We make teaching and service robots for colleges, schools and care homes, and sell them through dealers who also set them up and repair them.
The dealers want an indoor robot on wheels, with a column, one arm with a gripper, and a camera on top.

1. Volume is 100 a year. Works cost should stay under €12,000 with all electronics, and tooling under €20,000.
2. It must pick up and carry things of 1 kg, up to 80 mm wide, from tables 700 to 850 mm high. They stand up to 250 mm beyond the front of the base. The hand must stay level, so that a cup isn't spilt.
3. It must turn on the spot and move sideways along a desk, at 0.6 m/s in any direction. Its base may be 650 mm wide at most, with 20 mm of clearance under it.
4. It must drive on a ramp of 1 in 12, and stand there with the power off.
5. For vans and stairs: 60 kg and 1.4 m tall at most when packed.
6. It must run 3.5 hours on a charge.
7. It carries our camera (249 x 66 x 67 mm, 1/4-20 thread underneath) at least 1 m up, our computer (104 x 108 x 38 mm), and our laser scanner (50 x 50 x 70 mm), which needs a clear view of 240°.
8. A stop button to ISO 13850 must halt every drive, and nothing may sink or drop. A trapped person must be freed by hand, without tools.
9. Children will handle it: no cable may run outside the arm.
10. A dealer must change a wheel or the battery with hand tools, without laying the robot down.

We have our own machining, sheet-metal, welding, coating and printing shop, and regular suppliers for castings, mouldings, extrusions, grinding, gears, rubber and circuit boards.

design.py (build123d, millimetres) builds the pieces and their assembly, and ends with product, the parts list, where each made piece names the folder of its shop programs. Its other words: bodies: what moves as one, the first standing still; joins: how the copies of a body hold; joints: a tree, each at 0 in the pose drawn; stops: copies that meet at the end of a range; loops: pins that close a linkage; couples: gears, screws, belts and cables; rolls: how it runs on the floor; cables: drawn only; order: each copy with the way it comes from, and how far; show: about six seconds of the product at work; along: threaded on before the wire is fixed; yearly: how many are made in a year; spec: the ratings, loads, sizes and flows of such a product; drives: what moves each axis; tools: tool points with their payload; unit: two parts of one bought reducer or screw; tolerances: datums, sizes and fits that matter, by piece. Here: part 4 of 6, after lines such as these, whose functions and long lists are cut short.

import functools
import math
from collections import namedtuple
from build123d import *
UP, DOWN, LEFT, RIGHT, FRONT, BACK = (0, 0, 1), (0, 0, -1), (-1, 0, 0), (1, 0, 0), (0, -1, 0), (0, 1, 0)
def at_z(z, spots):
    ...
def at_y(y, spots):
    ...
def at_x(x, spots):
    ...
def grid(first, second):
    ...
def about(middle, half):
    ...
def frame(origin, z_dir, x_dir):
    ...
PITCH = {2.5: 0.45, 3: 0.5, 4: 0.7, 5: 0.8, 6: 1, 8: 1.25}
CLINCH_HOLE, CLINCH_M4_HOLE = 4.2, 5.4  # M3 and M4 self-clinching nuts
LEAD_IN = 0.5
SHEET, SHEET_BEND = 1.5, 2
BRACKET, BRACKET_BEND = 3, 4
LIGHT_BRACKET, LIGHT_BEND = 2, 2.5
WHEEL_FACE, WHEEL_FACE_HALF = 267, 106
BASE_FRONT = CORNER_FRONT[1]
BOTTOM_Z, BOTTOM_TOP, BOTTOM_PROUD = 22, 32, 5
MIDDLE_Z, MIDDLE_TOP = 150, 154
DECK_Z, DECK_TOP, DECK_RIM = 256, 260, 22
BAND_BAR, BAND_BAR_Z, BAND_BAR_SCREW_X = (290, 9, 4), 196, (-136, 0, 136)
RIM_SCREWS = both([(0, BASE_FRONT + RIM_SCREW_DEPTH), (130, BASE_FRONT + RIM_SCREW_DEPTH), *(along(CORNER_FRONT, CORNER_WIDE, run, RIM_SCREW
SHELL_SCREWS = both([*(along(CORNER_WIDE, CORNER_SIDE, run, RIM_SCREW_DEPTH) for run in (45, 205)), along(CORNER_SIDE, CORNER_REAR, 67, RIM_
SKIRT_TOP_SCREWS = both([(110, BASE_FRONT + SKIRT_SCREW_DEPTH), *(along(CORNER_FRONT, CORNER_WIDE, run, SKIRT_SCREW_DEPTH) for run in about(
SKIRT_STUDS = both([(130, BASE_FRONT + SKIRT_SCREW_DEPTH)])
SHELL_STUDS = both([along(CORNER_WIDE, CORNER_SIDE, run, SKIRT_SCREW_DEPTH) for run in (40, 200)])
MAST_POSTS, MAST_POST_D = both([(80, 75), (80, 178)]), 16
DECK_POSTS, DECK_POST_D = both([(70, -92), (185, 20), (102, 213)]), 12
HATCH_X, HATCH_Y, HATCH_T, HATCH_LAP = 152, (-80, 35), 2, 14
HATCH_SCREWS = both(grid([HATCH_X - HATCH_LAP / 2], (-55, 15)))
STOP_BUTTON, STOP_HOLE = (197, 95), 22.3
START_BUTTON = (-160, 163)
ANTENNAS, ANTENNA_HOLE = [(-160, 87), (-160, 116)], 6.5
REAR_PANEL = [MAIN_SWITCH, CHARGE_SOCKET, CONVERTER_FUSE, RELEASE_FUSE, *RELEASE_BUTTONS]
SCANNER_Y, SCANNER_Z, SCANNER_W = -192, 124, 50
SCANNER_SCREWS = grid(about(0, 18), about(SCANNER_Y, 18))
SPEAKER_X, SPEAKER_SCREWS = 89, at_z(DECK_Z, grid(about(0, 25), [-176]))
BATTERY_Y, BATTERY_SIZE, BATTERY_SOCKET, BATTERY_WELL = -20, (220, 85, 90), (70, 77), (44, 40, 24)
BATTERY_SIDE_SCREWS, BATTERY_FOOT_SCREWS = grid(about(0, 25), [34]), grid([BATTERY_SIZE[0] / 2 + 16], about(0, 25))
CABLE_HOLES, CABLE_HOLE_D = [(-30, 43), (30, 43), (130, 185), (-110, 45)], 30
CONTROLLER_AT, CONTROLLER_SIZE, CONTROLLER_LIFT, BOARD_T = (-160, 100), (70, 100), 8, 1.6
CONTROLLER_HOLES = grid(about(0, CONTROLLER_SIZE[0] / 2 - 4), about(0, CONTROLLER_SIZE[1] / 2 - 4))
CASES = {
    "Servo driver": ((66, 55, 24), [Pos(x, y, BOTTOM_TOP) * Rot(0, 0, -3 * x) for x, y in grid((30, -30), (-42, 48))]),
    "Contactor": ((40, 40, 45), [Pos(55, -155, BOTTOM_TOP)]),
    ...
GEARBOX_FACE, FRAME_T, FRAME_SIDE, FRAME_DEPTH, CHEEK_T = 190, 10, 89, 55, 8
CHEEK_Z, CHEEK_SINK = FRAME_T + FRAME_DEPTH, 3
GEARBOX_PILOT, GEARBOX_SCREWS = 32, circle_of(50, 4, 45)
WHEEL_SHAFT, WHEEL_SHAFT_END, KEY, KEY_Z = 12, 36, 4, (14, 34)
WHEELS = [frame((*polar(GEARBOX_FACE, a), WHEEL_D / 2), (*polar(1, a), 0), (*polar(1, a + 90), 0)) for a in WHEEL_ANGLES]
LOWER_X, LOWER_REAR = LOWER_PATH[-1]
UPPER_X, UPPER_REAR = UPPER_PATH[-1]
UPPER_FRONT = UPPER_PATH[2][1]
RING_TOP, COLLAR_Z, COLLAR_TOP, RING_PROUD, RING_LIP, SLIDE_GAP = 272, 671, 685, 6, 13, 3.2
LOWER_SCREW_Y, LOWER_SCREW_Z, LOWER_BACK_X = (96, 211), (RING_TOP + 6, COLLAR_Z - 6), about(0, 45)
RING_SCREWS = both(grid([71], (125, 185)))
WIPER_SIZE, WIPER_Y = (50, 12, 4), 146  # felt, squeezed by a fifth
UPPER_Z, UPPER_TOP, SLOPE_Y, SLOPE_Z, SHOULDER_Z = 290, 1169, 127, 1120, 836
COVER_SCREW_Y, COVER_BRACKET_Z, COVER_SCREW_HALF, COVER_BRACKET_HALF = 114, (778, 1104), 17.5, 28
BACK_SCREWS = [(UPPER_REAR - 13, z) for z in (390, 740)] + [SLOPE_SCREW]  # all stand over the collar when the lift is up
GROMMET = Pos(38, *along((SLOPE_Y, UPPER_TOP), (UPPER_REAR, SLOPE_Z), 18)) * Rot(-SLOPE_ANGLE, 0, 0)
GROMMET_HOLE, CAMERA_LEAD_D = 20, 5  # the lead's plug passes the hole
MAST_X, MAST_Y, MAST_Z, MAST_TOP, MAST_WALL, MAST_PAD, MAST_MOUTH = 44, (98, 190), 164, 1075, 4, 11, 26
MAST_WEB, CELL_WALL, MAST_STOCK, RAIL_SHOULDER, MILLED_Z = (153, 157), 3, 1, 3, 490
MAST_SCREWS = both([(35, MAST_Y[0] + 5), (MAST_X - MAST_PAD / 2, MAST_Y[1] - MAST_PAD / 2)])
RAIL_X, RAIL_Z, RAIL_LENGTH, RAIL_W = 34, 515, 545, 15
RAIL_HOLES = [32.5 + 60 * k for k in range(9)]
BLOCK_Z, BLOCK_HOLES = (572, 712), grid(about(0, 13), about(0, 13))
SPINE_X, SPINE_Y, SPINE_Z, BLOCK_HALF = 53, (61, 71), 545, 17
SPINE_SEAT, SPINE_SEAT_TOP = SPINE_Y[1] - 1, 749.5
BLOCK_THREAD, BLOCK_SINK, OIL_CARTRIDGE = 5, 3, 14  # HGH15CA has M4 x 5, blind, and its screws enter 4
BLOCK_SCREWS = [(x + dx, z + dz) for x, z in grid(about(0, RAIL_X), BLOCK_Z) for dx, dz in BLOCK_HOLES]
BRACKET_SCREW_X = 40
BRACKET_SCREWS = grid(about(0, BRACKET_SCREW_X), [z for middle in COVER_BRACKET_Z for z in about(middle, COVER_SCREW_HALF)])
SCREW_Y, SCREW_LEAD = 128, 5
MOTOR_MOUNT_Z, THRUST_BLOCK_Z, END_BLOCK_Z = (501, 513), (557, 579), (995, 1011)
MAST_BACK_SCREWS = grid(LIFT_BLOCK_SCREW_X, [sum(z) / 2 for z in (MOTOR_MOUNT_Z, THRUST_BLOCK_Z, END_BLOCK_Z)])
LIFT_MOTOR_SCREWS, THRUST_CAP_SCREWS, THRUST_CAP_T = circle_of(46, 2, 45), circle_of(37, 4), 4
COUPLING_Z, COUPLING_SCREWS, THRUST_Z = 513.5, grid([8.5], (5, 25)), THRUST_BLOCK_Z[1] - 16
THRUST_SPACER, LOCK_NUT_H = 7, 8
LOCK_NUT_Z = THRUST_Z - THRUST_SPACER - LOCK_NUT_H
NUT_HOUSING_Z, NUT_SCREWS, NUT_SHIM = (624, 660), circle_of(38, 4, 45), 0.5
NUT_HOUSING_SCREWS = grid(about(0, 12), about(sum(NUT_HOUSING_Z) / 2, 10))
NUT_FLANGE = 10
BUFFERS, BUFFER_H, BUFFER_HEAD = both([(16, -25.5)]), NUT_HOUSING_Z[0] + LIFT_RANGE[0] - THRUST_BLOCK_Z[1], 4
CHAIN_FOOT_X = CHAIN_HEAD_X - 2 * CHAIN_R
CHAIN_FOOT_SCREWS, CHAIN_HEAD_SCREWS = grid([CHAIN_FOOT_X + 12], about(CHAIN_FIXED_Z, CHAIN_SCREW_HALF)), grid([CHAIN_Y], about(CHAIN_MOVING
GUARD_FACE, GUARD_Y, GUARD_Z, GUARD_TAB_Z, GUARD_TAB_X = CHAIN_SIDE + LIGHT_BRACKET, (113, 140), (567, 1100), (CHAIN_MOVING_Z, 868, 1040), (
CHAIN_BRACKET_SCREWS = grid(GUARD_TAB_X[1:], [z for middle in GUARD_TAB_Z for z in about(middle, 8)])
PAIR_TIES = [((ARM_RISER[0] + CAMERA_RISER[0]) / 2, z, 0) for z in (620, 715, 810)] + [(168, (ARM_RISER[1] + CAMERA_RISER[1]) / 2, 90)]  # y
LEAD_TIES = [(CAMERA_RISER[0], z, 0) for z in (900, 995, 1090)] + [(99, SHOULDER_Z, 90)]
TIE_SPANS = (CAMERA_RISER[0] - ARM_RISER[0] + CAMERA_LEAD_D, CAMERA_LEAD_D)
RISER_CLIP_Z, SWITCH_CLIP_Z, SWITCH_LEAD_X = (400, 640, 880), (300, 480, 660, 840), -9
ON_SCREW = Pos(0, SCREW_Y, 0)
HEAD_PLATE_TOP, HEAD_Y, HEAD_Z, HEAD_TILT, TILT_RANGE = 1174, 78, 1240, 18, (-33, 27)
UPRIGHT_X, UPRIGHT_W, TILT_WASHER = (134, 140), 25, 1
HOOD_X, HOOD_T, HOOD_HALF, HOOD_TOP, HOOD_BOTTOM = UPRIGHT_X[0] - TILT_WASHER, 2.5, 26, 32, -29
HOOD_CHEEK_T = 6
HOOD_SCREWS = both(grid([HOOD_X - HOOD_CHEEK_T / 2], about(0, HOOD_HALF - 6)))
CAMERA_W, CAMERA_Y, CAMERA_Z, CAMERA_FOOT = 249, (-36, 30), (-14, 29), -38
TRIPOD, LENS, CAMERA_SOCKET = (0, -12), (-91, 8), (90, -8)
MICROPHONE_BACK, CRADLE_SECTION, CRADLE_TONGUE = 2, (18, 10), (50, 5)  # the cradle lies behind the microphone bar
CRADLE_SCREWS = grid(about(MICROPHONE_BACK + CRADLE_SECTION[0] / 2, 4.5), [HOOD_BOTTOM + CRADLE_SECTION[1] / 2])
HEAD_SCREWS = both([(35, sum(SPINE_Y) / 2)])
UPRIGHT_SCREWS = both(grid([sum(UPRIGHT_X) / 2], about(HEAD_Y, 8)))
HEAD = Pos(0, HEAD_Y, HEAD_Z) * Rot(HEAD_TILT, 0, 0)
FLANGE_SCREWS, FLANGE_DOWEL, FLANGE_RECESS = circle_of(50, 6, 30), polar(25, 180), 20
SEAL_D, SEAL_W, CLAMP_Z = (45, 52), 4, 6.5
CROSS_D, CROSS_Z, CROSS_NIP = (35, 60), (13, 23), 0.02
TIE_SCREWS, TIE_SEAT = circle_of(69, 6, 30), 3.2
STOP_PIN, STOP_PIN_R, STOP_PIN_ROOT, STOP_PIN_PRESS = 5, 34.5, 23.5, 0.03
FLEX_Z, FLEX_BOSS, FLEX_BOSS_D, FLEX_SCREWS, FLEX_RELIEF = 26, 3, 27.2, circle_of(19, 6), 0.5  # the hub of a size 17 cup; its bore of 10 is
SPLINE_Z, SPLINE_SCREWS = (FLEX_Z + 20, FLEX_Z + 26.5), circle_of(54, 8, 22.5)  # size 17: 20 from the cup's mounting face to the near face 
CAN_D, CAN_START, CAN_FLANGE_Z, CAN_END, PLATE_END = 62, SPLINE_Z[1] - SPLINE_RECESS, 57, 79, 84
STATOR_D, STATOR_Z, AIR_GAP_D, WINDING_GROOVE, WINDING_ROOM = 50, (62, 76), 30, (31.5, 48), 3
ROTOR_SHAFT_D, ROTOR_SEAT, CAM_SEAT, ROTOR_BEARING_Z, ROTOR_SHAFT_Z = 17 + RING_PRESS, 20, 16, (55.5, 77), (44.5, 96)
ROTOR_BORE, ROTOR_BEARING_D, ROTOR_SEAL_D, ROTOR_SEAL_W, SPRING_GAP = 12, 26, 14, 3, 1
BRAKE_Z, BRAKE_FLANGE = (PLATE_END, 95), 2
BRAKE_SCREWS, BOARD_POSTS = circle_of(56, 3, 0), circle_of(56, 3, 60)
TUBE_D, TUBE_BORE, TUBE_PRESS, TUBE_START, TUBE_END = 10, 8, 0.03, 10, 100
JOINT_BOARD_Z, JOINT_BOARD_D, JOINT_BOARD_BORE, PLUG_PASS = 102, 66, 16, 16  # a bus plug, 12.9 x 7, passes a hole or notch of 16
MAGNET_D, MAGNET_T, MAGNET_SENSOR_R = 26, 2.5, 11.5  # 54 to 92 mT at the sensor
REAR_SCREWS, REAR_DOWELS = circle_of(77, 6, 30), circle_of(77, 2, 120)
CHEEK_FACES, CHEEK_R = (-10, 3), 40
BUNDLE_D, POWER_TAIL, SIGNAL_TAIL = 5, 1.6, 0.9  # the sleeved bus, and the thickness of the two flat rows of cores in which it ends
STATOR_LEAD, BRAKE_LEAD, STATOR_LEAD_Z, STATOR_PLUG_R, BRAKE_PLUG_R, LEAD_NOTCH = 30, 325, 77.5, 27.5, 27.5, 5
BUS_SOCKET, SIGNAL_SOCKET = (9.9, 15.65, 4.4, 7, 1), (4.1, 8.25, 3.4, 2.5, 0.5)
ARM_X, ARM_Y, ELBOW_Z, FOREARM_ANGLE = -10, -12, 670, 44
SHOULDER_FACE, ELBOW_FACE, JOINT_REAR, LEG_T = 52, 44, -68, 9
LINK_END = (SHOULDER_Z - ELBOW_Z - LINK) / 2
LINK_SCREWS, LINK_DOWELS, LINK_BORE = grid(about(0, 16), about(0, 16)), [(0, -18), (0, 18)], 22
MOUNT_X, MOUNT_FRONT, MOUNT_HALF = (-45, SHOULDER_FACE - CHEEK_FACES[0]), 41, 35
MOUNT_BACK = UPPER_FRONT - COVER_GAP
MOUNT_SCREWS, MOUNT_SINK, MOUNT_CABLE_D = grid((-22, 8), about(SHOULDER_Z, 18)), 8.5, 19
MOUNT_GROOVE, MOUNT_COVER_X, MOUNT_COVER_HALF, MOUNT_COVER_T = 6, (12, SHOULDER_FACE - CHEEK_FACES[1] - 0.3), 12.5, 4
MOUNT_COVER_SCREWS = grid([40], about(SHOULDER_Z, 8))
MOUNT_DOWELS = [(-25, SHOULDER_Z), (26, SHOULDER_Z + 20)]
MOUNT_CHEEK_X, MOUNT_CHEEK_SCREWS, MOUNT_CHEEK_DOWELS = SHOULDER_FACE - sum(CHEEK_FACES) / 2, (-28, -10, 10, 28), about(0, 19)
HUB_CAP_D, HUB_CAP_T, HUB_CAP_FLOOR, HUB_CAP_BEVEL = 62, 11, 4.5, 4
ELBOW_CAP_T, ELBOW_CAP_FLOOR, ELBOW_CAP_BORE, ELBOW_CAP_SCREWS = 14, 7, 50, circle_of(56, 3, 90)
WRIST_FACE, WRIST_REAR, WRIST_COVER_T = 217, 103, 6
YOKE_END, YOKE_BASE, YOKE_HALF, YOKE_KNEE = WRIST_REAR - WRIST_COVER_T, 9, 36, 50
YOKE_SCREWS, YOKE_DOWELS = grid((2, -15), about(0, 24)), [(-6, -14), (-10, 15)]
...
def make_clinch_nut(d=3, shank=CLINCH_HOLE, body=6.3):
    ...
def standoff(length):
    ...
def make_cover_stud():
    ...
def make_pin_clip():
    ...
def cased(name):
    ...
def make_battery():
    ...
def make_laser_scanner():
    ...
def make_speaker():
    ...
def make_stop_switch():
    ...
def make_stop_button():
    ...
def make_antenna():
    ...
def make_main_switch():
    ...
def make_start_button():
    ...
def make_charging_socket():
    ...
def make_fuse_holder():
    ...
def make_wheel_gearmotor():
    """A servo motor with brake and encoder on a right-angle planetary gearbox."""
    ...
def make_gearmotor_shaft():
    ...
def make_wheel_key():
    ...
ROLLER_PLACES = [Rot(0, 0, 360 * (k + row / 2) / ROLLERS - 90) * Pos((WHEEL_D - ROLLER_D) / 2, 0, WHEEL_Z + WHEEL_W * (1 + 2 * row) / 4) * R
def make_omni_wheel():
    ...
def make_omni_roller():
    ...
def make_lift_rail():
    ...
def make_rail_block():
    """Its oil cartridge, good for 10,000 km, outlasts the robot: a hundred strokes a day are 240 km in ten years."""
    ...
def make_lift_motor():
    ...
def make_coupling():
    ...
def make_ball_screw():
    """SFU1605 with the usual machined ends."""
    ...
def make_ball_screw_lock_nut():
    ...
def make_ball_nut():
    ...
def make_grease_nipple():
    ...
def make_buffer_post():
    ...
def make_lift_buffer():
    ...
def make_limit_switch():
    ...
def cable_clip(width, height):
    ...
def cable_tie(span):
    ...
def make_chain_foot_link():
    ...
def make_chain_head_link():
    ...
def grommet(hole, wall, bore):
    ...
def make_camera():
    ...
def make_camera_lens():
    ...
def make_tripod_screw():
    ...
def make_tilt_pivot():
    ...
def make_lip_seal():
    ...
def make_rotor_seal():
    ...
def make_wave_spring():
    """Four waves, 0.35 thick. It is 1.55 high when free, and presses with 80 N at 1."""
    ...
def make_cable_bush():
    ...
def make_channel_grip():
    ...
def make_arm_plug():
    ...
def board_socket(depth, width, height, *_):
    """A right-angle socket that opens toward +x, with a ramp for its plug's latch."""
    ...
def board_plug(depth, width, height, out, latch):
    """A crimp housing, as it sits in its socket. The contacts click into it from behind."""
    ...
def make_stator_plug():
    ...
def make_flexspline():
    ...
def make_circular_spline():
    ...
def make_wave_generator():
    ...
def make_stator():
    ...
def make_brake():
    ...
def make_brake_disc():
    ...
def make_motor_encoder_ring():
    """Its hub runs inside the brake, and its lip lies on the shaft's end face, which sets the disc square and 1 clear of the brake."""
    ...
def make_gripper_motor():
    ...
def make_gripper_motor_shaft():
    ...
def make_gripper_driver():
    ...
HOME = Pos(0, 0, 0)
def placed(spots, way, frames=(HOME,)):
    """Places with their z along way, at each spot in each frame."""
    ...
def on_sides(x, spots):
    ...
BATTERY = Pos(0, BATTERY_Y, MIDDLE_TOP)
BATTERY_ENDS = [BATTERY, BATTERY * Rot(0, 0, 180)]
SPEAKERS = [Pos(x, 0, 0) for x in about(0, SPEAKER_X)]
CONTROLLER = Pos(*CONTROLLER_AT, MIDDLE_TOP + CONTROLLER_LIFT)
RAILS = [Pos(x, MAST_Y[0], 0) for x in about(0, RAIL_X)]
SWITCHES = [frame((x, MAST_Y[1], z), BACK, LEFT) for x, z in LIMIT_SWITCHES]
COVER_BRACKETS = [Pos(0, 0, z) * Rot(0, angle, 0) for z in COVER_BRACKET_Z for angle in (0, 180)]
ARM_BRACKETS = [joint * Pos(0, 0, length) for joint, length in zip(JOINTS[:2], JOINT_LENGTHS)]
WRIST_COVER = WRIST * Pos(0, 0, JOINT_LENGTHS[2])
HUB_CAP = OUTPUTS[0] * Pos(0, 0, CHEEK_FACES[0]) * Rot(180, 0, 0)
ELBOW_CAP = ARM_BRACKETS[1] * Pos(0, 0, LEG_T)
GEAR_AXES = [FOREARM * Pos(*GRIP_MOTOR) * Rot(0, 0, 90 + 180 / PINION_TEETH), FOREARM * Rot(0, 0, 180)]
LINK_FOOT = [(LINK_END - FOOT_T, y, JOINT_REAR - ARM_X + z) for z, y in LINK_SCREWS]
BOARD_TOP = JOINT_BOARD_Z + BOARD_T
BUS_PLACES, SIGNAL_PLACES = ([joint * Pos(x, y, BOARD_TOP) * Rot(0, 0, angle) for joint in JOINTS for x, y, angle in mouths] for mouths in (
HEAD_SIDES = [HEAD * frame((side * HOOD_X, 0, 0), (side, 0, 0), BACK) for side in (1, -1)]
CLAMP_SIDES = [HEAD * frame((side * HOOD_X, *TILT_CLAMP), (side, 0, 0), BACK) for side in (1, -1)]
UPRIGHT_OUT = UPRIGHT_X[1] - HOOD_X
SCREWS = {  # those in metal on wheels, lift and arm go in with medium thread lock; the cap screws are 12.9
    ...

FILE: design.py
    "Band screw": ("ISO10642 M3x8", placed(at_z(DECK_TOP, RIM_SCREWS), UP)),
    "Band bar screw": ("ISO7380 M3x6", placed(at_y(BASE_FRONT, grid(BAND_BAR_SCREW_X, [BAND_BAR_Z])), FRONT)),
    "Shell screw": ("ISO10642 M3x8", placed(at_z(DECK_TOP, SHELL_SCREWS), UP)),
    "Speaker screw": ("ISO10642 M3x10", placed(at_z(DECK_TOP, SPEAKER_SCREWS), UP, SPEAKERS)),
    "Deck screw": ("ISO10642 M4x12", placed(at_z(DECK_TOP, DECK_POSTS), UP)),
    "Foot ring screw": ("ISO4762 M4x12", placed(at_z(DECK_Z, RING_SCREWS), DOWN)),
    "Battery side screw": ("ISO7380 M4x8", placed(at_x(BATTERY_SIZE[0] / 2 + LIGHT_BRACKET, BATTERY_SIDE_SCREWS), RIGHT, BATTERY_ENDS)),
    "Battery foot screw": ("ISO7380 M4x8", placed(at_z(LIGHT_BRACKET, BATTERY_FOOT_SCREWS), UP, BATTERY_ENDS)),

    "Hatch screw": ("ISO7380 M3x6", placed(at_z(DECK_TOP + HATCH_T, HATCH_SCREWS), UP)),
    "Mast screw": ("ISO10642 M6x25", placed(at_z(MIDDLE_TOP, MAST_SCREWS), DOWN)),
    "Mast foot screw": ("ISO4762 M6x25", placed(at_z(MAST_Z, MAST_POSTS), UP)),
    "Rail screw": ("ISO4762 M4x20", placed(at_y(5.3 - RAIL_W, grid([0], [RAIL_Z + z for z in RAIL_HOLES])), FRONT, RAILS)),
    "Lift block screw": ("ISO4762 M5x16", placed(at_y(MAST_WEB[1], MAST_BACK_SCREWS), BACK)),
    "Lock nut set screw": ("ISO4026 M3x4", placed([(0, 10, LOCK_NUT_Z + LOCK_NUT_H / 2)], BACK, [ON_SCREW])),
    "Lift motor screw": ("ISO4762 M4x16", placed(at_z(MOTOR_MOUNT_Z[0] - 6, LIFT_MOTOR_SCREWS), DOWN, [ON_SCREW])),
    "Coupling screw": ("ISO4762 M3x10", placed(at_y(3, COUPLING_SCREWS), BACK, [ON_SCREW * Pos(0, 0, COUPLING_Z)])),
    "Thrust cap screw": ("ISO10642 M3x10", placed(at_z(THRUST_BLOCK_Z[1] + THRUST_CAP_T, THRUST_CAP_SCREWS), UP, [ON_SCREW])),
    "Ball nut screw": ("ISO4762 M5x20", placed(at_z(NUT_HOUSING_Z[0] - NUT_FLANGE, NUT_SCREWS), DOWN, [ON_SCREW])),
    "Nut housing screw": ("ISO4762 M5x16", placed(at_y(SPINE_Y[0] + 5.2, NUT_HOUSING_SCREWS), FRONT)),
    "Block screw": ("ISO4762 M4x10", placed(at_y(SPINE_Y[0] + BLOCK_SINK, BLOCK_SCREWS), FRONT)),
    "Bracket screw": ("ISO4762 M4x12", placed(at_y(SPINE_Y[0] + 4.2, BRACKET_SCREWS + CHAIN_BRACKET_SCREWS), FRONT)),
    "Limit switch screw": ("ISO4762 M3x8", placed([(0, 0, 3.8), (12, 0, 3.8)], UP, SWITCHES)),
    "Chain foot screw": ("ISO7380 M3x6", placed(at_y(MAST_Y[1] + 3, CHAIN_FOOT_SCREWS), BACK)),
    "Chain head screw": ("ISO7380 M3x5", placed(at_x(GUARD_FACE, CHAIN_HEAD_SCREWS), RIGHT)),
    "Upper cover screw": ("ISO7380 M3x6", on_sides(UPPER_X, [(COVER_SCREW_Y, z) for _, z in BRACKET_SCREWS[:4]])),
    "Back panel screw": ("ISO7380 M3x6", on_sides(UPPER_X, BACK_SCREWS)),
    "Lower cover screw": ("ISO7380 M3x8", on_sides(LOWER_X, grid(LOWER_SCREW_Y, LOWER_SCREW_Z))),
    "Lower panel screw": ("ISO7380 M3x6", placed(at_y(LOWER_REAR, grid(LOWER_BACK_X, LOWER_SCREW_Z)), BACK)),
    "Head plate screw": ("ISO10642 M4x12", placed(at_z(HEAD_PLATE_TOP, HEAD_SCREWS), UP)),
    "Upright screw": ("ISO4762 M3x12", placed(at_z(UPPER_TOP, UPRIGHT_SCREWS), DOWN)),
    "Hood screw": ("ISO4762 M3x8", placed(at_z(HOOD_TOP, HOOD_SCREWS), UP, [HEAD])),
    "Cradle screw": ("ISO10642 M3x12", [HEAD * place for place in on_sides(HOOD_X, CRADLE_SCREWS)]),
    "Tilt clamp screw": ("ISO4762 M4x12", placed([(0, 0, UPRIGHT_OUT)], UP, CLAMP_SIDES)),
    "Mount screw": ("ISO4762 M6x20", placed(at_y(MOUNT_FRONT + MOUNT_SINK, MOUNT_SCREWS), FRONT)),
    "Mount cheek screw": ("ISO4762 M5x12", placed(at_y(MOUNT_BACK - 5.2, [(MOUNT_CHEEK_X, SHOULDER_Z + z) for z in MOUNT_CHEEK_SCREWS]), BACK)),
    "Hub screw": ("ISO4762 M4x20", placed(at_z(HUB_CAP_FLOOR, FLANGE_SCREWS), UP, [HUB_CAP])),
    "Mount cover screw": ("ISO10642 M3x10", placed(at_y(MOUNT_FRONT - MOUNT_COVER_T, MOUNT_COVER_SCREWS), FRONT)),
    "Link screw": ("ISO4762 M5x16", placed(LINK_FOOT, LEFT, ARM_BRACKETS)),
    "Barrel screw": ("ISO4762 M3x12", placed(at_z(LEG_T - 3.2, REAR_SCREWS), UP, ARM_BRACKETS)),
    "Elbow cap screw": ("ISO4762 M3x12", placed(at_z(ELBOW_CAP_FLOOR, ELBOW_CAP_SCREWS), UP, [ELBOW_CAP])),
    "Yoke hub screw": ("ISO4762 M4x12", placed(at_z(CHEEK_FACES[0] + 3.5, FLANGE_SCREWS), DOWN, OUTPUTS[1:2])),
    "Yoke base screw": ("ISO4762 M5x16", placed(at_z(YOKE_END - YOKE_BASE, YOKE_SCREWS), DOWN, [FOREARM])),
    "Wrist cover screw": ("ISO4762 M3x10", placed(at_z(WRIST_COVER_T - 3.2, WRIST_BOSSES), UP, [WRIST_COVER])),
    "Tie screw": ("ISO4762 M3x55", placed(at_z(CLAMP_Z + TIE_SEAT, TIE_SCREWS), DOWN, JOINTS)),
    "Flexspline screw": ("ISO4762 M5x16", placed(at_z(FLEX_Z + FLEX_BOSS, FLEX_SCREWS), UP, OUTPUTS)),
    "Circular spline screw": ("ISO4762 M3x12", placed(at_z(SPLINE_Z[0], SPLINE_SCREWS), DOWN, JOINTS)),
    "Brake screw": ("ISO4762 M3x12", placed(at_z(PLATE_END + BRAKE_FLANGE, BRAKE_SCREWS), UP, JOINTS)),
    "Joint board screw": ("ISO4762 M3x6", placed(at_z(BOARD_TOP, BOARD_POSTS), UP, JOINTS)),
    "Neck screw": ("ISO4762 M4x12", placed(at_z(WRIST_FACE + NECK_FLANGE, FLANGE_SCREWS), UP, [FOREARM])),
    "Hand screw": ("ISO4762 M4x12", placed(at_z(HAND_FLOOR, NECK_SCREWS), UP, [FOREARM])),
    "Gripper driver screw": ("ISO4762 M3x6", placed(at_z(HAND_FLOOR + 2, GRIP_DRIVER_SCREWS), UP, [FOREARM])),
    "Gripper motor screw": ("ISO4762 M2.5x8", placed(at_z(MOTOR_PLATE_Z[1] - 2.7, GRIP_MOTOR_SCREWS), UP, [FOREARM])),
    "Pinion set screw": ("ISO4026 M3x4", placed([(MOTOR_FLAT + 4, 0, SET_SCREW_Z)], RIGHT, GEAR_AXES[:1])),
    "Gear set screw": ("ISO4026 M3x4", placed([(JOURNAL_FLAT + 4, 0, SET_SCREW_Z)], RIGHT, GEAR_AXES[1:])),
    "Gear cover screw": ("ISO4762 M3x25", placed(at_z(HAND_END - 5, HAND_SCREWS), UP, [FOREARM])),
    "Palm mount screw": ("ISO4762 M3x10", placed(at_z(GEAR_ROOM_END + 3.2, PALM_MOUNT_SCREWS), DOWN, [FOREARM])),
    "Palm screw": ("ISO4762 M4x12", placed(at_z(PALM_FLANGE_Z[0], PALM_SCREWS), DOWN, [FOREARM])),
    "Grease hole screw": ("ISO4026 M3x6", placed([(0, PALM_MOUNT_Y, GREASE_Z)], BACK, [FOREARM])),
}
DOWELS = {
    "Flange dowel": ("ISO2338 3x8", placed(at_z(4, [FLANGE_DOWEL]), DOWN, OUTPUTS)),
    "Stop pin": ("ISO8734 5x24", placed([(STOP_PIN_R, 0, STOP_PIN_ROOT)], DOWN, JOINTS[:2])),
    "Wrist stop pin": ("ISO8734 5x28", placed([(STOP_PIN_R, 0, STOP_PIN_ROOT)], DOWN, JOINTS[2:])),
    "Barrel dowel": ("ISO2338 3x12", placed(at_z(-6, REAR_DOWELS), UP, ARM_BRACKETS)),
    "Link dowel": ("ISO2338 4x12", placed([(LINK_END + 6, y, JOINT_REAR - ARM_X + z) for z, y in LINK_DOWELS], LEFT, ARM_BRACKETS)),
    "Yoke dowel": ("ISO2338 4x12", placed(at_z(YOKE_END + 5, YOKE_DOWELS), DOWN, [FOREARM])),
    "Spine dowel": ("ISO2338 4x16", placed(at_y(SPINE_Y[1], MOUNT_DOWELS), FRONT)),
    "Cheek dowel": ("ISO2338 4x12", placed(at_y(MOUNT_FRONT - 6, [(MOUNT_CHEEK_X, SHOULDER_Z + z) for z in MOUNT_CHEEK_DOWELS]), BACK)),
    "Neck dowel": ("ISO2338 3x8", placed(at_z(NECK_END - 4, [NECK_DOWEL]), UP, [FOREARM])),
    "Palm mount dowel": ("ISO2338 3x8", placed(at_z(HAND_END + 4, PALM_MOUNT_DOWELS), DOWN, [FOREARM])),
    "Palm dowel": ("ISO2338 3x8", placed(at_z(PALM_FLANGE_Z[1] + 4, PALM_DOWELS), DOWN, [FOREARM])),
}
CLINCH_NUTS = {
    "Skirt nut": ("CLINCH M3", placed(at_z(MIDDLE_Z - SHEET, SKIRT_TOP_SCREWS), DOWN)),
    "Band nut": ("CLINCH M3", placed(at_z(DECK_Z - SHEET, RIM_SCREWS), DOWN)),
    "Shell nut": ("CLINCH M3", placed(at_z(DECK_Z - SHEET, SHELL_SCREWS), DOWN)),
    "Panel nut": ("CLINCH M3", placed(at_x(UPPER_X - 2 * SHEET, BACK_SCREWS), LEFT) + placed(at_x(2 * SHEET - UPPER_X, BACK_SCREWS), RIGHT)),
    "Bracket nut": ("CLINCH M4", placed(at_y(SPINE_Y[1] + BRACKET, grid([BRACKET_SCREW_X], about(0, COVER_SCREW_HALF))), BACK, COVER_BRACKETS)),
    "Chain bracket nut": ("CLINCH M4", placed(at_y(SPINE_Y[1] + LIGHT_BRACKET, CHAIN_BRACKET_SCREWS), BACK)),
}


def screws(name):
    standard, places = SCREWS[name]
    return [place * standard_screw(standard) for place in places]


def dowels(name):
    standard, places = DOWELS[name]
    d, length = map(float, standard.split()[1].split("x"))
    return [place * ring_of(0, d, 0, length, 0.1 * d) for place in places]


def copies(places, piece):
    return [place * piece for place in places]


if __name__ == "__main__":
    axle_inner, axle_outer = bearing_rings(20, 32, 7)
    thrust_inner, thrust_outer = bearing_rings(12, 28, 8)
    end_inner, end_outer = bearing_rings(10, 26, 8)
    rotor_inner, rotor_outer = bearing_rings(17, ROTOR_BEARING_D, 5)
    lead_inner, lead_outer = bearing_rings(JOURNAL, LEAD_BEARING_D, 5)
    clinch_nut, large_clinch_nut, ring_nut = make_clinch_nut(), make_clinch_nut(4, CLINCH_M4_HOLE, 7.9), nut_of(16, 19, 3)
    axle_bearings = [unit * Pos(0, 0, CHEEK_Z) for unit in WHEELS]
    thrust_bearings = [ON_SCREW * Pos(0, 0, THRUST_Z + z) for z in (0, 8)]
    end_bearing = ON_SCREW * Pos(0, 0, END_BLOCK_Z[0] + 1)
    rotor_bearings = [joint * Pos(0, 0, z) for joint in JOINTS for z in ROTOR_BEARING_Z]
    lead_bearings = [FOREARM * Pos(0, 0, z) for z in (MOTOR_PLATE_Z[0] + 1, GEAR_ROOM_END)]
    rear_panel = placed(at_y(WHEEL_FACE, REAR_PANEL), BACK)
    buffers = placed(at_z(THRUST_BLOCK_Z[1], BUFFERS), UP, [ON_SCREW]) + placed(at_z(END_BLOCK_Z[0], BUFFERS), DOWN, [ON_SCREW])
    wiper_z = (COLLAR_Z + COLLAR_TOP) / 2
    wipers = [frame((side * (UPPER_X + SLIDE_GAP), WIPER_Y, wiper_z), (-side, 0, 0), BACK) for side in (1, -1)]
    wipers += [frame((0, UPPER_FRONT - SLIDE_GAP, wiper_z), BACK, RIGHT), frame((0, UPPER_REAR + SLIDE_GAP, wiper_z), FRONT, RIGHT)]
    pins = [finger * Pos(*spot) for finger in FINGERS for spot in PIVOTS]

    assembly = Compound(children=[
        Pos(0, 0, BOTTOM_Z) * make_bottom_plate(),  # Bottom plate-1
        Pos(0, 0, MIDDLE_Z) * make_middle_plate(),  # Middle plate-1
        Pos(0, 0, DECK_Z) * make_deck(),  # Deck-1
        Pos(0, 0, DECK_TOP) * make_hatch(),  # Hatch-1
        HOME * make_front_skirt(),  # Front skirt-1
        HOME * make_front_band(),  # Front band-1
        frame((0, BASE_FRONT + SHEET, BAND_BAR_Z), BACK, RIGHT) * make_band_bar(),  # Band bar-1
        HOME * make_rear_shell(),  # Rear shell-1
        *copies([Pos(*spot, BOTTOM_TOP) for spot in SKIRT_STUDS + SHELL_STUDS], make_cover_stud()),  # Cover stud
        *copies(WHEELS, make_wheel_gate()),  # Wheel gate
        *copies([Pos(*spot, BOTTOM_TOP) for spot in MAST_POSTS], make_mast_post()),  # Mast post
        *copies([Pos(*spot, MIDDLE_TOP) for spot in DECK_POSTS], make_deck_post()),  # Deck post
        HOME * make_scanner_bracket(),  # Scanner bracket-1
        Pos(0, SCANNER_Y, SCANNER_Z) * make_laser_scanner(),  # Laser scanner-1
        BATTERY * make_battery(),  # Battery-1
        *copies(BATTERY_ENDS, make_battery_flange()),  # Battery flange
        CONTROLLER * make_controller_board(),  # Controller board-1
        *copies(placed(at_z(-CONTROLLER_LIFT, CONTROLLER_HOLES), UP, [CONTROLLER]), standoff(CONTROLLER_LIFT)),  # Controller standoff
        *copies(CASES["Servo driver"][1], cased("Servo driver")),  # Servo driver
        *copies(CASES["Contactor"][1], cased("Contactor")),  # Contactor
        *copies(CASES["Precharge relay"][1], cased("Precharge relay")),  # Precharge relay
        *copies(CASES["Distribution block"][1], cased("Distribution block")),  # Distribution block
        *copies(CASES["Shunt regulator"][1], cased("Shunt regulator")),  # Shunt regulator
        *copies(CASES["Charge guard"][1], cased("Charge guard")),  # Charge guard
        *copies(CASES["Camera adapter"][1], cased("Camera adapter")),  # Camera adapter
        *copies(CASES["Converter"][1], cased("Converter")),  # Converter
        *copies(CASES["Computer"][1], cased("Computer")),  # Computer
        *copies(CASES["Router"][1], cased("Router")),  # Router
        *copies(CASES["Light bar"][1], cased("Light bar")),  # Light bar
        *copies(SPEAKERS, make_speaker()),  # Speaker
        Pos(*STOP_BUTTON, DECK_TOP) * make_stop_switch(),  # Stop switch-1
        Pos(*STOP_BUTTON, DECK_TOP) * make_stop_button(),  # Stop button-1
        Pos(*STOP_BUTTON, DECK_Z - 5) * nut_of(22, 27, 5),  # Stop switch nut-1
        Pos(*START_BUTTON, DECK_TOP) * make_start_button(),  # Start button-1
        *copies([Pos(*spot, DECK_TOP) for spot in ANTENNAS], make_antenna()),  # Antenna
        *copies([Pos(*spot, DECK_Z - 3) for spot in ANTENNAS], nut_of(6, 10, 3)),  # Antenna nut
        rear_panel[0] * make_main_switch(),  # Main switch-1
        rear_panel[1] * make_charging_socket(),  # Charging socket-1
        rear_panel[2] * make_fuse_holder(),  # Fuse holder-1
        rear_panel[3] * make_fuse_holder(),  # Release fuse-1
        *copies(rear_panel[4:], make_start_button()),  # Release button
        *copies(placed(at_z(MIDDLE_TOP, CABLE_HOLES), UP), grommet(CABLE_HOLE_D, MIDDLE_TOP - MIDDLE_Z, CABLE_HOLE_D - 4)),  # Plate grommet
        *copies([place * Pos(0, 0, -SHEET - 3) for place in rear_panel] + [Pos(*START_BUTTON, DECK_Z - 3)], ring_nut),  # Socket nut

        *copies([unit * Pos(x, 0, 0) for unit in WHEELS for x in about(0, FRAME_SIDE)], make_wheel_side_plate()),  # Wheel side plate
        *copies(WHEELS, make_gearbox_plate()),  # Gearbox plate
        *copies([unit * Pos(0, 0, CHEEK_Z) for unit in WHEELS], make_wheel_cheek()),  # Wheel cheek
        *copies(WHEELS, make_wheel_gearmotor()),  # Wheel gearmotor
        *copies(WHEELS, make_gearmotor_shaft()),  # Gearmotor shaft
        *copies(WHEELS, make_wheel_key()),  # Wheel key
        *copies(WHEELS, make_wheel_axle()),  # Wheel axle
        *copies([unit * Pos(0, 0, WHEEL_SHAFT_END + 1) for unit in WHEELS], ring_of(5.3, 15, 0, 2)),  # Axle washer
        *copies(WHEELS, make_omni_wheel()),  # Omni wheel
        *copies([unit * place for unit in WHEELS for place in ROLLER_PLACES], make_omni_roller()),  # Omni roller
        *copies(axle_bearings, axle_inner),  # Axle bearing inner
        *copies(axle_bearings, axle_outer),  # Axle bearing outer

        Pos(0, 0, MIDDLE_TOP) * make_mast_foot(),  # Mast foot-1
        HOME * make_mast(),  # Mast-1
        *copies([rail * Pos(0, 0, RAIL_Z) for rail in RAILS], make_lift_rail()),  # Lift rail
        *copies([rail * Pos(0, 0, z) * Rot(0, turn, 0) for rail in RAILS for z, turn in zip(BLOCK_Z, (0, 180))], make_rail_block()),  # Rail block
        Pos(0, SCREW_Y, MOTOR_MOUNT_Z[0]) * make_lift_motor_mount(),  # Lift motor mount-1
        Pos(0, SCREW_Y, MOTOR_MOUNT_Z[0]) * make_lift_motor(),  # Lift motor-1
        Pos(0, SCREW_Y, MOTOR_MOUNT_Z[0]) * ring_of(0, 8, -19.9, 25, LEAD_IN),  # Lift motor shaft-1
        Pos(0, SCREW_Y, COUPLING_Z) * make_coupling(),  # Coupling-1
        Pos(0, SCREW_Y, THRUST_BLOCK_Z[0]) * make_thrust_block(),  # Thrust block-1
        Pos(0, SCREW_Y, THRUST_BLOCK_Z[1]) * make_thrust_cap(),  # Thrust cap-1
        *copies(thrust_bearings, thrust_inner),  # Thrust bearing inner
        *copies(thrust_bearings, thrust_outer),  # Thrust bearing outer
        ON_SCREW * ring_of(12.05, 17, THRUST_Z - THRUST_SPACER, THRUST_Z, 0.3),  # Thrust spacer-1
        Pos(0, SCREW_Y, LOCK_NUT_Z) * make_ball_screw_lock_nut(),  # Ball screw lock nut-1
        ON_SCREW * make_ball_screw(),  # Ball screw-1
        Pos(0, SCREW_Y, NUT_HOUSING_Z[0]) * make_ball_nut(),  # Ball nut-1
        frame((0, SCREW_Y + 20, NUT_HOUSING_Z[0] - NUT_FLANGE / 2), BACK, RIGHT) * make_grease_nipple(),  # Grease nipple-1
        Pos(0, SCREW_Y, NUT_HOUSING_Z[0]) * make_nut_housing(),  # Nut housing-1
        Pos(0, SCREW_Y, END_BLOCK_Z[0]) * make_screw_end_block(),  # Screw end block-1
        end_bearing * end_inner,  # End bearing inner-1
        end_bearing * end_outer,  # End bearing outer-1
        *copies(buffers, make_buffer_post()),  # Buffer post
        *copies(buffers, make_lift_buffer()),  # Lift buffer
        *copies(SWITCHES, make_limit_switch()),  # Limit switch
        frame((0, SPINE_SEAT, sum(NUT_HOUSING_Z) / 2), BACK, RIGHT) * make_nut_shim(),  # Nut shim-1
        *copies([frame((CHAIN_FOOT_X, MAST_Y[1], z), BACK, RIGHT) for z in RISER_CLIP_Z], cable_clip(13, 22)),  # Riser clip
        *copies([frame((SWITCH_LEAD_X, MAST_Y[1], z), BACK, RIGHT) for z in SWITCH_CLIP_Z], cable_clip(13, 7)),  # Switch lead clip
        HOME * make_spine(),  # Spine-1
        *copies(COVER_BRACKETS, make_cover_bracket()),  # Cover bracket
        HOME * make_chain_bracket(),  # Chain bracket-1
        *copies(tie_places(PAIR_TIES), cable_tie(TIE_SPANS[0])),  # Pair tie
        *copies(tie_places(LEAD_TIES), cable_tie(TIE_SPANS[1])),  # Lead tie
        HOME * make_chain_head_link(),  # Chain head link-1
        HOME * make_chain_foot_link(),  # Chain foot link-1
        Pos(0, 0, RING_TOP) * make_foot_ring(),  # Foot ring-1
        Pos(0, 0, COLLAR_Z) * Rot(0, 180, 0) * make_collar(),  # Collar-1
        *copies(wipers, make_wiper_strip()),  # Wiper strip
        HOME * make_lower_cover(),  # Lower cover-1
        HOME * make_lower_back_panel(),  # Lower back panel-1
        HOME * make_upper_cover(),  # Upper cover-1
        HOME * make_upper_back_panel(),  # Upper back panel-1
        GROMMET * grommet(GROMMET_HOLE, SHEET, CAMERA_LEAD_D),  # Grommet-1

        Pos(0, 0, UPPER_TOP) * make_head_plate(),  # Head plate-1
        *copies([Pos(x, HEAD_Y, HEAD_Z) for x in about(0, sum(UPRIGHT_X) / 2)[::-1]], make_head_upright()),  # Head upright
        HEAD * make_camera_hood(),  # Camera hood-1
        HEAD * make_camera_cradle(),  # Camera cradle-1
        *copies([HEAD * Pos(x, 0, 0) for x in about(0, HOOD_X - HOOD_CHEEK_T / 2)[::-1]], make_hood_cheek()),  # Hood cheek
        HEAD * make_camera(),  # Camera-1
        HEAD * placed(at_y(CAMERA_Y[0] + 1.5, [LENS]), FRONT)[0] * make_camera_lens(),  # Camera lens-1
        HEAD * placed(at_z(CAMERA_FOOT - CRADLE_TONGUE[1], [TRIPOD]), DOWN)[0] * make_tripod_screw(),  # Tripod screw-1
        *copies([side * Pos(0, 0, UPRIGHT_OUT + 1) for side in HEAD_SIDES], make_tilt_pivot()),  # Tilt pivot
        *copies([side * Pos(0, 0, z) for side in HEAD_SIDES for z in (0, UPRIGHT_OUT)], ring_of(6.2, 12, 0, TILT_WASHER)),  # Pivot washer
        *copies(CLAMP_SIDES, ring_of(4.2, 9, 0, TILT_WASHER)),  # Friction washer

        *copies(OUTPUTS, make_output_flange()),  # Output flange
        *copies(OUTPUTS, make_cable_bush()),  # Cable bush
        *copies(JOINTS, make_clamp_ring()),  # Clamp ring
        *copies(JOINTS, make_lip_seal()),  # Lip seal
        *copies(OUTPUTS, ring_of(CROSS_D[0], 47.4, *CROSS_Z)),  # Crossed roller inner
        *copies(JOINTS, ring_of(47.6, CROSS_D[1], *CROSS_Z, 0.3)),  # Crossed roller outer
        *copies(JOINTS, make_gear_housing()),  # Gear housing
        *copies(OUTPUTS, make_inner_ring()),  # Inner ring
        *copies(OUTPUTS[:2], make_flexspline()),  # Flexspline
        *copies(JOINTS[:2], make_circular_spline()),  # Circular spline
        *copies(JOINTS[:2], make_wave_generator()),  # Wave generator
        WRIST * make_flexspline(),  # Wrist flexspline-1
        WRIST * make_circular_spline(),  # Wrist circular spline-1
        WRIST * make_wave_generator(),  # Wrist wave generator-1
        *copies(JOINTS, make_motor_can()),  # Motor can
        *copies(JOINTS, make_stator()),  # Stator
        *copies(JOINTS, ring_of(ROTOR_SEAT + 0.05, AIR_GAP_D - 0.6, *STATOR_Z)),  # Rotor
        *copies(JOINTS, make_rotor_shaft()),  # Rotor shaft
        *copies(rotor_bearings, rotor_inner),  # Rotor bearing inner
        *copies(rotor_bearings, rotor_outer),  # Rotor bearing outer
        *copies([joint * Pos(0, 0, ROTOR_BEARING_Z[0] - SPRING_GAP) for joint in JOINTS], make_wave_spring()),  # Wave spring
        *copies(JOINTS, make_rotor_seal()),  # Rotor seal
        *copies(JOINTS, make_bearing_plate()),  # Bearing plate

        *copies(JOINTS, make_brake()),  # Brake
        *copies(JOINTS, make_brake_disc()),  # Brake disc
        *copies(JOINTS, make_motor_encoder_ring()),  # Motor encoder ring
        *copies(OUTPUTS, make_cable_tube()),  # Cable tube
        *copies(OUTPUTS, ring_of(TUBE_D + 0.04, MAGNET_D, TUBE_END - MAGNET_T, TUBE_END)),  # Output encoder ring
        *copies(placed(at_z(PLATE_END + BRAKE_FLANGE, BOARD_POSTS), UP, JOINTS), standoff(JOINT_BOARD_Z - PLATE_END - BRAKE_FLANGE)),  # Board standoff
        *copies([joint * Pos(0, 0, JOINT_BOARD_Z) for joint in JOINTS], make_joint_board()),  # Joint board
        *copies([joint * Pos(0, 0, BOARD_TOP) for joint in JOINTS], grommet(JOINT_BOARD_BORE, BOARD_T, BUNDLE_D)),  # Board grommet
        *copies([joint * Rot(0, 0, STATOR_LEAD) * Pos(STATOR_PLUG_R, 0, PLATE_END + BRAKE_FLANGE) for joint in JOINTS], make_stator_plug()),  # Stator plug
        *copies(BUS_PLACES, board_socket(*BUS_SOCKET)),  # Bus socket
        *copies(BUS_PLACES, board_plug(*BUS_SOCKET)),  # Bus plug
        *copies(SIGNAL_PLACES, board_socket(*SIGNAL_SOCKET)),  # Signal socket
        *copies(SIGNAL_PLACES, board_plug(*SIGNAL_SOCKET)),  # Signal plug

        HOME * make_shoulder_plate(),  # Shoulder plate-1
        HOME * make_arm_plug(),  # Arm plug-1
        HOME * make_mount_cover(),  # Mount cover-1
        *copies(OUTPUTS[:2], make_channel_grip()),  # Channel grip
        *copies(ARM_BRACKETS, make_notch_cover()),  # Notch cover
        OUTPUTS[0] * make_shoulder_cheek(),  # Shoulder cheek-1
        HUB_CAP * make_hub_cap(),  # Hub cap-1
        SHOULDER * make_shoulder_barrel(),  # Shoulder barrel-1
        ARM_BRACKETS[0] * make_shoulder_bracket(),  # Shoulder bracket-1
        Pos(ARM_X, ARM_Y, (SHOULDER_Z + ELBOW_Z) / 2) * make_upper_arm_link(),  # Upper arm link-1
        ARM_BRACKETS[1] * make_elbow_bracket(),  # Elbow bracket-1
        ELBOW_CAP * make_elbow_cap(),  # Elbow cap-1
        ELBOW * make_elbow_barrel(),  # Elbow barrel-1
        OUTPUTS[1] * make_elbow_yoke(),  # Elbow yoke-1
        OUTPUTS[1] * Pos(0, 0, CHEEK_FACES[0]) * make_yoke_cap(),  # Yoke cap-1
        WRIST_COVER * make_wrist_cover(),  # Wrist cover-1
        WRIST * make_wrist_housing(),  # Wrist housing-1

        FOREARM * make_neck(),  # Neck-1
        FOREARM * ring_of(BUNDLE_D, PLUG_PASS + 0.2, NECK_END - 8, NECK_END + 2, 1),  # Neck bush-1
        FOREARM * make_gripper_housing(),  # Gripper housing-1
        FOREARM * Pos(0, 0, HAND_FLOOR) * make_gripper_driver(),  # Gripper driver-1
        FOREARM * make_gripper_motor_plate(),  # Gripper motor plate-1
        FOREARM * Pos(*GRIP_MOTOR) * make_gripper_motor(),  # Gripper motor-1
        GEAR_AXES[0] * make_gripper_motor_shaft(),  # Gripper motor shaft-1
        GEAR_AXES[0] * make_pinion(),  # Pinion-1
        GEAR_AXES[1] * make_screw_gear(),  # Screw gear-1
        FOREARM * make_lead_screw(),  # Lead screw-1
        *copies(lead_bearings, lead_inner),  # Lead bearing inner
        *copies(lead_bearings, lead_outer),  # Lead bearing outer
        FOREARM * Pos(0, 0, MOTOR_PLATE_Z[0] + 1 - 4.7) * nut_of(5, 8, 4.7),  # Lead screw nut-1
        FOREARM * make_gear_cover(),  # Gear cover-1
        FOREARM * make_palm_mount(),  # Palm mount-1
        FINGERS[0] * make_palm(),  # Palm-1
        FINGERS[0] * Pos(0, CRANK_PIN[1]) * make_nut_block(),  # Nut block-1
        *copies([finger * Pos(*OUTER_PIVOT) for finger in FINGERS], make_outer_link()),  # Outer link
        *copies([finger * Pos(*INNER_PIVOT, z) for finger in FINGERS for z in (-GRIP_T / 2, GRIP_T / 2 - LINK_T)], make_inner_link()),  # Inner link
        *copies(FINGERS, make_finger()),  # Finger
        *copies([finger * Pos(PAD_X + PAD_T, FINGERTIP) * Rot(0, 0, TOE_IN) * frame((0, -1 - PAD_LENGTH / 2, 0), LEFT, UP) for finger in FINGERS], make_finger_pad()),  # Finger pad
        *copies([finger * Pos(*spot) for finger in FINGERS for spot in (OUTER_PIVOT, INNER_PIVOT, OUTER_PIN, INNER_PIN)], ring_of(PIN, BUSH + 0.03, *about(0, PALM_T / 2))),  # Link bush
        *copies([pin * Pos(0, 0, GRIP_T / 2) for pin in pins], make_link_pin()),  # Link pin
        *copies([pin * Pos(0, 0, -GRIP_T / 2 - 0.72) for pin in pins], make_pin_clip()),  # Pin clip

        *screws("Frame plate screw"),  # Frame plate screw
        *screws("Cheek screw"),  # Cheek screw
        *screws("Gearbox screw"),  # Gearbox screw
        *screws("Axle screw"),  # Axle screw
        *screws("Wheel screw"),  # Wheel screw
        *screws("Frame foot screw"),  # Frame foot screw
        *screws("Frame top screw"),  # Frame top screw
        *screws("Post foot screw"),  # Post foot screw
        *screws("Driver screw"),  # Driver screw
        *screws("Light screw"),  # Light screw
        *screws("Converter screw"),  # Converter screw
        *screws("Computer screw"),  # Computer screw
        *screws("Controller screw"),  # Controller screw
        *screws("Scanner screw"),  # Scanner screw
        *screws("Scanner bracket screw"),  # Scanner bracket screw
        *screws("Deck post screw"),  # Deck post screw
        *screws("Skirt top screw"),  # Skirt top screw
        *screws("Wheel gate screw"),  # Wheel gate screw
        *screws("Band screw"),  # Band screw
        *screws("Band bar screw"),  # Band bar screw
        *screws("Shell screw"),  # Shell screw
        *screws("Speaker screw"),  # Speaker screw
        *screws("Deck screw"),  # Deck screw
        *screws("Foot ring screw"),  # Foot ring screw
        *screws("Battery side screw"),  # Battery side screw
        *screws("Battery foot screw"),  # Battery foot screw
        *screws("Hatch screw"),  # Hatch screw
        *screws("Mast screw"),  # Mast screw
        *screws("Mast foot screw"),  # Mast foot screw
        *screws("Rail screw"),  # Rail screw
        *screws("Lift block screw"),  # Lift block screw
        *screws("Lock nut set screw"),  # Lock nut set screw
        *screws("Lift motor screw"),  # Lift motor screw
        *screws("Coupling screw"),  # Coupling screw
        *screws("Thrust cap screw"),  # Thrust cap screw
        *screws("Ball nut screw"),  # Ball nut screw
        *screws("Nut housing screw"),  # Nut housing screw
        *screws("Block screw"),  # Block screw
        *screws("Bracket screw"),  # Bracket screw
        *screws("Limit switch screw"),  # Limit switch screw
        *screws("Chain foot screw"),  # Chain foot screw
        *screws("Chain head screw"),  # Chain head screw
        *screws("Upper cover screw"),  # Upper cover screw
        *screws("Back panel screw"),  # Back panel screw
        *screws("Lower cover screw"),  # Lower cover screw
        *screws("Lower panel screw"),  # Lower panel screw
        *screws("Head plate screw"),  # Head plate screw
        *screws("Upright screw"),  # Upright screw
        *screws("Hood screw"),  # Hood screw
        *screws("Cradle screw"),  # Cradle screw
        *screws("Tilt clamp screw"),  # Tilt clamp screw
        *screws("Mount screw"),  # Mount screw
        *screws("Mount cheek screw"),  # Mount cheek screw
        *screws("Hub screw"),  # Hub screw
        *screws("Mount cover screw"),  # Mount cover screw
        *screws("Link screw"),  # Link screw
        *screws("Barrel screw"),  # Barrel screw
        *screws("Elbow cap screw"),  # Elbow cap screw
        *screws("Yoke hub screw"),  # Yoke hub screw
        *screws("Yoke base screw"),  # Yoke base screw
        *screws("Wrist cover screw"),  # Wrist cover screw
        *screws("Tie screw"),  # Tie screw
        *screws("Flexspline screw"),  # Flexspline screw
        *screws("Circular spline screw"),  # Circular spline screw
        *screws("Brake screw"),  # Brake screw
        *screws("Joint board screw"),  # Joint board screw
        *screws("Neck screw"),  # Neck screw
        *screws("Hand screw"),  # Hand screw
        *screws("Gripper driver screw"),  # Gripper driver screw
        *screws("Gripper motor screw"),  # Gripper motor screw
        *screws("Pinion set screw"),  # Pinion set screw
        *screws("Gear set screw"),  # Gear set screw
        *screws("Gear cover screw"),  # Gear cover screw
        *screws("Palm mount screw"),  # Palm mount screw
        *screws("Palm screw"),  # Palm screw
        *screws("Grease hole screw"),  # Grease hole screw
        *dowels("Flange dowel"),  # Flange dowel
        *dowels("Stop pin"),  # Stop pin
        *dowels("Wrist stop pin"),  # Wrist stop pin
        *dowels("Barrel dowel"),  # Barrel dowel
        *dowels("Link dowel"),  # Link dowel
        *dowels("Yoke dowel"),  # Yoke dowel
        *dowels("Spine dowel"),  # Spine dowel
        *dowels("Cheek dowel"),  # Cheek dowel
        *dowels("Neck dowel"),  # Neck dowel
        *dowels("Palm mount dowel"),  # Palm mount dowel
        *dowels("Palm dowel"),  # Palm dowel
        *copies(CLINCH_NUTS["Skirt nut"][1], clinch_nut),  # Skirt nut
        *copies(CLINCH_NUTS["Band nut"][1], clinch_nut),  # Band nut
        *copies(CLINCH_NUTS["Shell nut"][1], clinch_nut),  # Shell nut
        *copies(CLINCH_NUTS["Panel nut"][1], clinch_nut),  # Panel nut
        *copies(CLINCH_NUTS["Bracket nut"][1], large_clinch_nut),  # Bracket nut
        *copies(CLINCH_NUTS["Chain bracket nut"][1], large_clinch_nut),  # Chain bracket nut
    ])


# ================================================================ product

BLUE, BLACK, POWDER, BRIGHT = "#262f96 paint", "#37393c anodised", "#26282a paint", "aluminium"
ALU, ALU_SHEET = "aluminium 6061-T6", "aluminium 5052-H32"
MADE = {
    (ALU, POWDER): ["Bottom plate", "Wheel gate", "Middle plate", "Deck", "Hatch", "Head plate"],
    (ALU_SHEET, BLUE): ["Front skirt", "Front band", "Rear shell", "Lower cover", "Lower back panel", "Upper cover", "Upper back panel"],
    (ALU_SHEET, POWDER): ["Camera hood", "Scanner bracket", "Battery flange", "Chain bracket"],
    (ALU_SHEET, BRIGHT): ["Cover bracket"],
    ("aluminium 6063-T6", BRIGHT): ["Mast"],
    ("aluminium 7075-T6", "aluminium anodised"): ["Output flange"],
    ("aluminium 7075-T6", BRIGHT): ["Inner ring"],
    (ALU, BRIGHT): ["Mast post", "Wheel side plate", "Gearbox plate", "Wheel cheek", "Mast foot", "Lift motor mount", "Thrust block", "Thrust cap", "Screw end block", "Nut housing", "Spine",
                    "Band bar", "Bearing plate", "Hub cap", "Elbow cap", "Yoke cap", "Gripper motor plate", "Palm mount"],
    (ALU, BLACK): ["Deck post", "Foot ring", "Collar", "Head upright", "Hood cheek", "Camera cradle", "Clamp ring", "Gear housing", "Motor can", "Shoulder plate", "Mount cover", "Shoulder cheek", "Shoulder barrel", "Shoulder bracket",
                   "Upper arm link", "Elbow bracket", "Elbow barrel", "Elbow yoke", "Wrist cover", "Wrist housing", "Neck", "Gripper housing", "Gear cover", "Palm", "Outer link", "Inner link", "Finger"],
    ("steel C45", "blackened steel"): ["Wheel axle", "Rotor shaft", "Pinion"],
    ("stainless steel 303", "stainless steel"): ["Cable tube", "Lead screw"],
    ("stainless steel 304", "stainless steel"): ["Nut shim"],
    ("alloy steel 42CrMo4", "nickel"): ["Link pin"],
    ("brass C360", "brass"): ["Screw gear"],
    ("phosphor bronze", "#2b2825 blackened"): ["Nut block"],
    ("rubber NBR", "black rubber"): ["Finger pad"],
    ("PA12", "black plastic"): ["Notch cover"],
    ("felt", "black felt"): ["Wiper strip"],
    ("FR4", "green plastic"): ["Controller board", "Joint board"],
}


def bought(name, finish, material, grams, *threads, **more):
    return {"bought": name, "finish": finish, "material": material, "grams": grams, **({"threads": [t for some in threads for t in some]} if threads else {}), **more}


def thread(male, d, spots, way, length, pitch=None):
    return [{"male": male, "d": d, "pitch": pitch or PITCH[d], "from": list(spot), "to": [a + length * b for a, b in zip(spot, way)]} for spot in spots]


def standoff_of(length):
    return bought(f"hexagon standoff M3 x {length}, male-female", "brass", "brass", length / 8, thread(True, 3, [(0, 0, 0)], DOWN, 6), thread(False, 3, [(0, 0, length)], DOWN, 6.5))


GEARMOTOR = "right-angle planetary gearmotor 30:1 with brushless servo motor 24 V 60 W 3000 rpm, 0.08 N m spring-applied brake and encoder"
OMNI = "omni wheel 127 double row"
RAIL = "profile rail HGR15 x 545 with two HGH15CA blocks and their E2 oil cartridges"
LIFT_MOTOR = "servo motor 40 mm 24 V 100 W 0.32 N m 3000 rpm with encoder and 0.35 N m brake"
BALL_SCREW = "ball screw SFU1605, 16 mm x 5 mm lead, with nut"
CHAIN = "energy chain 12.5 x 23, radius 38, opening links, with end links that grip the leads"
STOP_BOLT = "steel stop bolt 10 x 25 with M4 stud and a urethane head, 90 Shore A"
THRUST = "angular contact ball bearing 7001, 12 x 28 x 8"
CROSSED = "crossed roller bearing RB3510, 35 x 60 x 10"
REDUCER, WRIST_REDUCER = (f"strain wave reducer set size 17, {ratio}:1" for ratio in (100, 50))
TORQUE_MOTOR = "frameless brushless motor 50 x 14, 24 V 55 W 0.42 N m"
BRAKE = "spring-applied brake 24 V 4 W 0.5 N m"
GRIPPER_MOTOR = "brushless servo motor 28 mm with planetary gearhead, 24 V 10 W 0.15 N m 600 rpm, encoder"
STOP = "emergency stop button 22 mm, two NC contacts 24 V 5 A"
CAMERA = "time-of-flight colour and depth camera 12 V 15 W with microphones"
BOUGHT = {
    "Laser scanner": bought("laser scanner 240 degrees, USB 5 V 2.5 W", "dark grey plastic", "PC", 130, thread(False, 3, at_z(0, [(x, y - SCANNER_Y) for x, y in SCANNER_SCREWS]), UP, 6)),
    "Battery": bought("lithium battery pack 25.9 V 20 Ah with protection board and thermistor, in a case with threaded inserts", "black plastic", "ABS", 3400,
                      *(thread(False, 4, at_x(side * BATTERY_SIZE[0] / 2, BATTERY_SIDE_SCREWS), (-side, 0, 0), 9) for side in (1, -1))),
    "Controller standoff": standoff_of(CONTROLLER_LIFT),
    "Cover stud": bought("shoulder screw 4 x 2, M3", "zinc steel", "steel", 1, thread(True, 3, [(0, 0, 0)], DOWN, 6)),
    "Board standoff": standoff_of(JOINT_BOARD_Z - PLATE_END - BRAKE_FLANGE),
    "Servo driver": bought("servo driver 24 V 15 A with CAN, enable input, brake output and brake release input", "black paint", "aluminium", 140),
    "Contactor": bought("DC contactor 50 A with mirror contact, coil 24 V 3 W", "black plastic", "PBT-GF30", 160),
    "Precharge relay": bought("precharge relay 32 V 5 A with a 22 ohm resistor, coil 24 V 0.5 W, in a case", "black plastic", "PBT-GF30", 35),
    "Distribution block": bought("power distribution block 32 V 40 A with a minus bar, through terminals and self-resetting breakers, 3 x 10 A and 2 x 15 A", "black plastic", "PA6", 150),
    "Shunt regulator": bought("brake chopper for 24 V drives, set to 31 V, with its resistor, 50 W and 400 W peak", "aluminium", "aluminium", 130),
    "Charge guard": bought("ideal diode 40 V 10 A with a 7.5 A fuse, in a case", "black plastic", "ABS", 25),
    "Camera adapter": bought("camera adapter that joins USB 3 and 12 V 1.5 A in one lead", "black plastic", "ABS", 40),
    "Converter": bought("DC converter, 18 to 36 V in, regulated and fused outputs of 24, 19, 12 and 5 V, 120 W", "aluminium", "aluminium", 260),
    "Computer": bought("mini computer 19 V 45 W with fan", "dark grey paint", "aluminium", 600),
    "Router": bought("wireless router 5 V 3 W for outside antennas", "white plastic", "ABS", 50),
    "Light bar": bought("LED light bar green 24 V 2 W", "#5fd08a plastic", "PC", 30),
    "Speaker": bought("twin speaker box, USB 5 V 3 W", "light grey plastic", "ABS", 110, thread(False, 3, SPEAKER_SCREWS, DOWN, 8)),
    "Stop switch": bought(STOP, "#7a1418 plastic", "PA6", 35, thread(True, 22, [(0, 0, 0)], DOWN, 16, 1.5)),
    "Stop button": bought(STOP, "#c01c24 plastic", "PC", 12),
    "Stop switch nut": bought("panel nut M22 x 1.5", "zinc steel", "steel", 8, thread(False, 22, [(0, 0, 0)], UP, 5, 1.5)),
    "Start button": bought("flat push button 16 mm, 24 V 1 A, panel mount", "stainless steel", "stainless steel", 10, thread(True, 16, [(0, 0, 0)], DOWN, 10, 1)),
    "Antenna": bought("rod antenna 2.4 and 5 GHz, panel mount", "black plastic", "ABS", 10, thread(True, 6, [(0, 0, 0)], DOWN, 12, 0.75)),
    "Antenna nut": {"bought": "ISO4035 M6x0.75"},
    "Main switch": bought("main switch with circuit breaker 32 V 30 A, panel mount", "black plastic", "PA6", 30, thread(True, 16, [(0, 0, 0)], DOWN, 10, 1)),
    "Charging socket": bought("keyed charging socket GX16, 7 A", "chrome", "zinc", 12, thread(True, 16, [(0, 0, 0)], DOWN, 10, 1)),
    "Fuse holder": bought("panel fuse holder 6.3 x 32 with fuse T 6.3 A", "black plastic", "PBT-GF30", 12, thread(True, 16, [(0, 0, 0)], DOWN, 10, 1)),
    "Release fuse": bought("panel fuse holder 6.3 x 32 with fuse T 2 A", "black plastic", "PBT-GF30", 12, thread(True, 16, [(0, 0, 0)], DOWN, 10, 1)),
    "Release button": bought("flat momentary push button 16 mm, 32 V 2 A, panel mount", "stainless steel", "stainless steel", 10, thread(True, 16, [(0, 0, 0)], DOWN, 10, 1)),
    "Socket nut": bought("panel nut M16 x 1", "zinc steel", "steel", 3, thread(False, 16, [(0, 0, 0)], UP, 3, 1)),
    "Wheel gearmotor": bought(GEARMOTOR, "dark grey paint", "aluminium", 1600, thread(False, 4, at_z(0, GEARBOX_SCREWS), DOWN, 7)),
    "Gearmotor shaft": bought(GEARMOTOR, "steel", "steel", 50, thread(False, 5, [(0, 0, WHEEL_SHAFT_END)], DOWN, 11)),
    "Wheel key": bought("parallel key DIN 6885 4 x 4 x 20", "steel", "steel", 2.5),
    "Axle washer": bought("thick washer DIN 7349 M5", "zinc steel", "steel", 2.4),
    "Omni wheel": bought(OMNI, BLACK, "aluminium", 380),
    "Omni roller": bought(OMNI, "dark grey rubber", "rubber", 11),
    # These four are sealed on both sides (2RS)
    **{f"{name} {ring}": {"bought": f"BEARING {size}"} for name, size in (("Axle bearing", 6804), ("End bearing", 6000), ("Rotor bearing", 6803), ("Lead bearing", 696)) for ring in ("inner", "outer")},
    "Thrust bearing inner": bought(THRUST, "steel", "steel", 7),
    "Thrust bearing outer": bought(THRUST, "steel", "steel", 14),
    "Lift rail": bought(RAIL, "steel", "steel", 790),
    "Rail block": bought(RAIL, "steel", "steel", 190, thread(False, 4, at_y(SPINE_SEAT - MAST_Y[0], BLOCK_HOLES), BACK, BLOCK_THREAD)),
    "Lift motor": bought(LIFT_MOTOR, "black paint", "aluminium", 680),
    "Lift motor shaft": bought(LIFT_MOTOR, "steel", "steel", 18),
    "Coupling": bought("clamping jaw coupling 25 x 30, bores 8 and 10", "aluminium", "aluminium", 32, thread(False, 3, at_y(-0.5, COUPLING_SCREWS), FRONT, 7)),
    "Ball screw": bought(BALL_SCREW, "steel", "steel", 660, thread(True, 12, [(0, 0, THRUST_Z - THRUST_SPACER + 1)], DOWN, LOCK_NUT_H + 2, 1)),
    "Ball nut": bought(BALL_SCREW, "steel", "steel", 170, thread(False, 6, [(0, 20, -NUT_FLANGE / 2)], FRONT, 7)),
    "Grease nipple": bought("flush grease nipple DIN 3405 A, M6", "zinc steel", "steel", 2, thread(True, 6, [(0, 0, 0)], DOWN, 6)),
    "Thrust spacer": bought("ground bearing spacer 12 x 17 x 7", "steel", "steel", 6),
    "Ball screw lock nut": bought("bearing lock nut M12 x 1, 19 across flats, with a brass pad under its set screw", "blackened steel", "steel", 14,
                                  thread(False, 12, [(0, 0, 0)], UP, LOCK_NUT_H, 1), thread(False, 3, [(0, 11, LOCK_NUT_H / 2)], FRONT, 5)),
    "Buffer post": bought(STOP_BOLT, "zinc steel", "steel", 12, thread(True, 4, [(0, 0, 0)], DOWN, 8)),
    "Lift buffer": bought(STOP_BOLT, "black rubber", "rubber", 0.4),
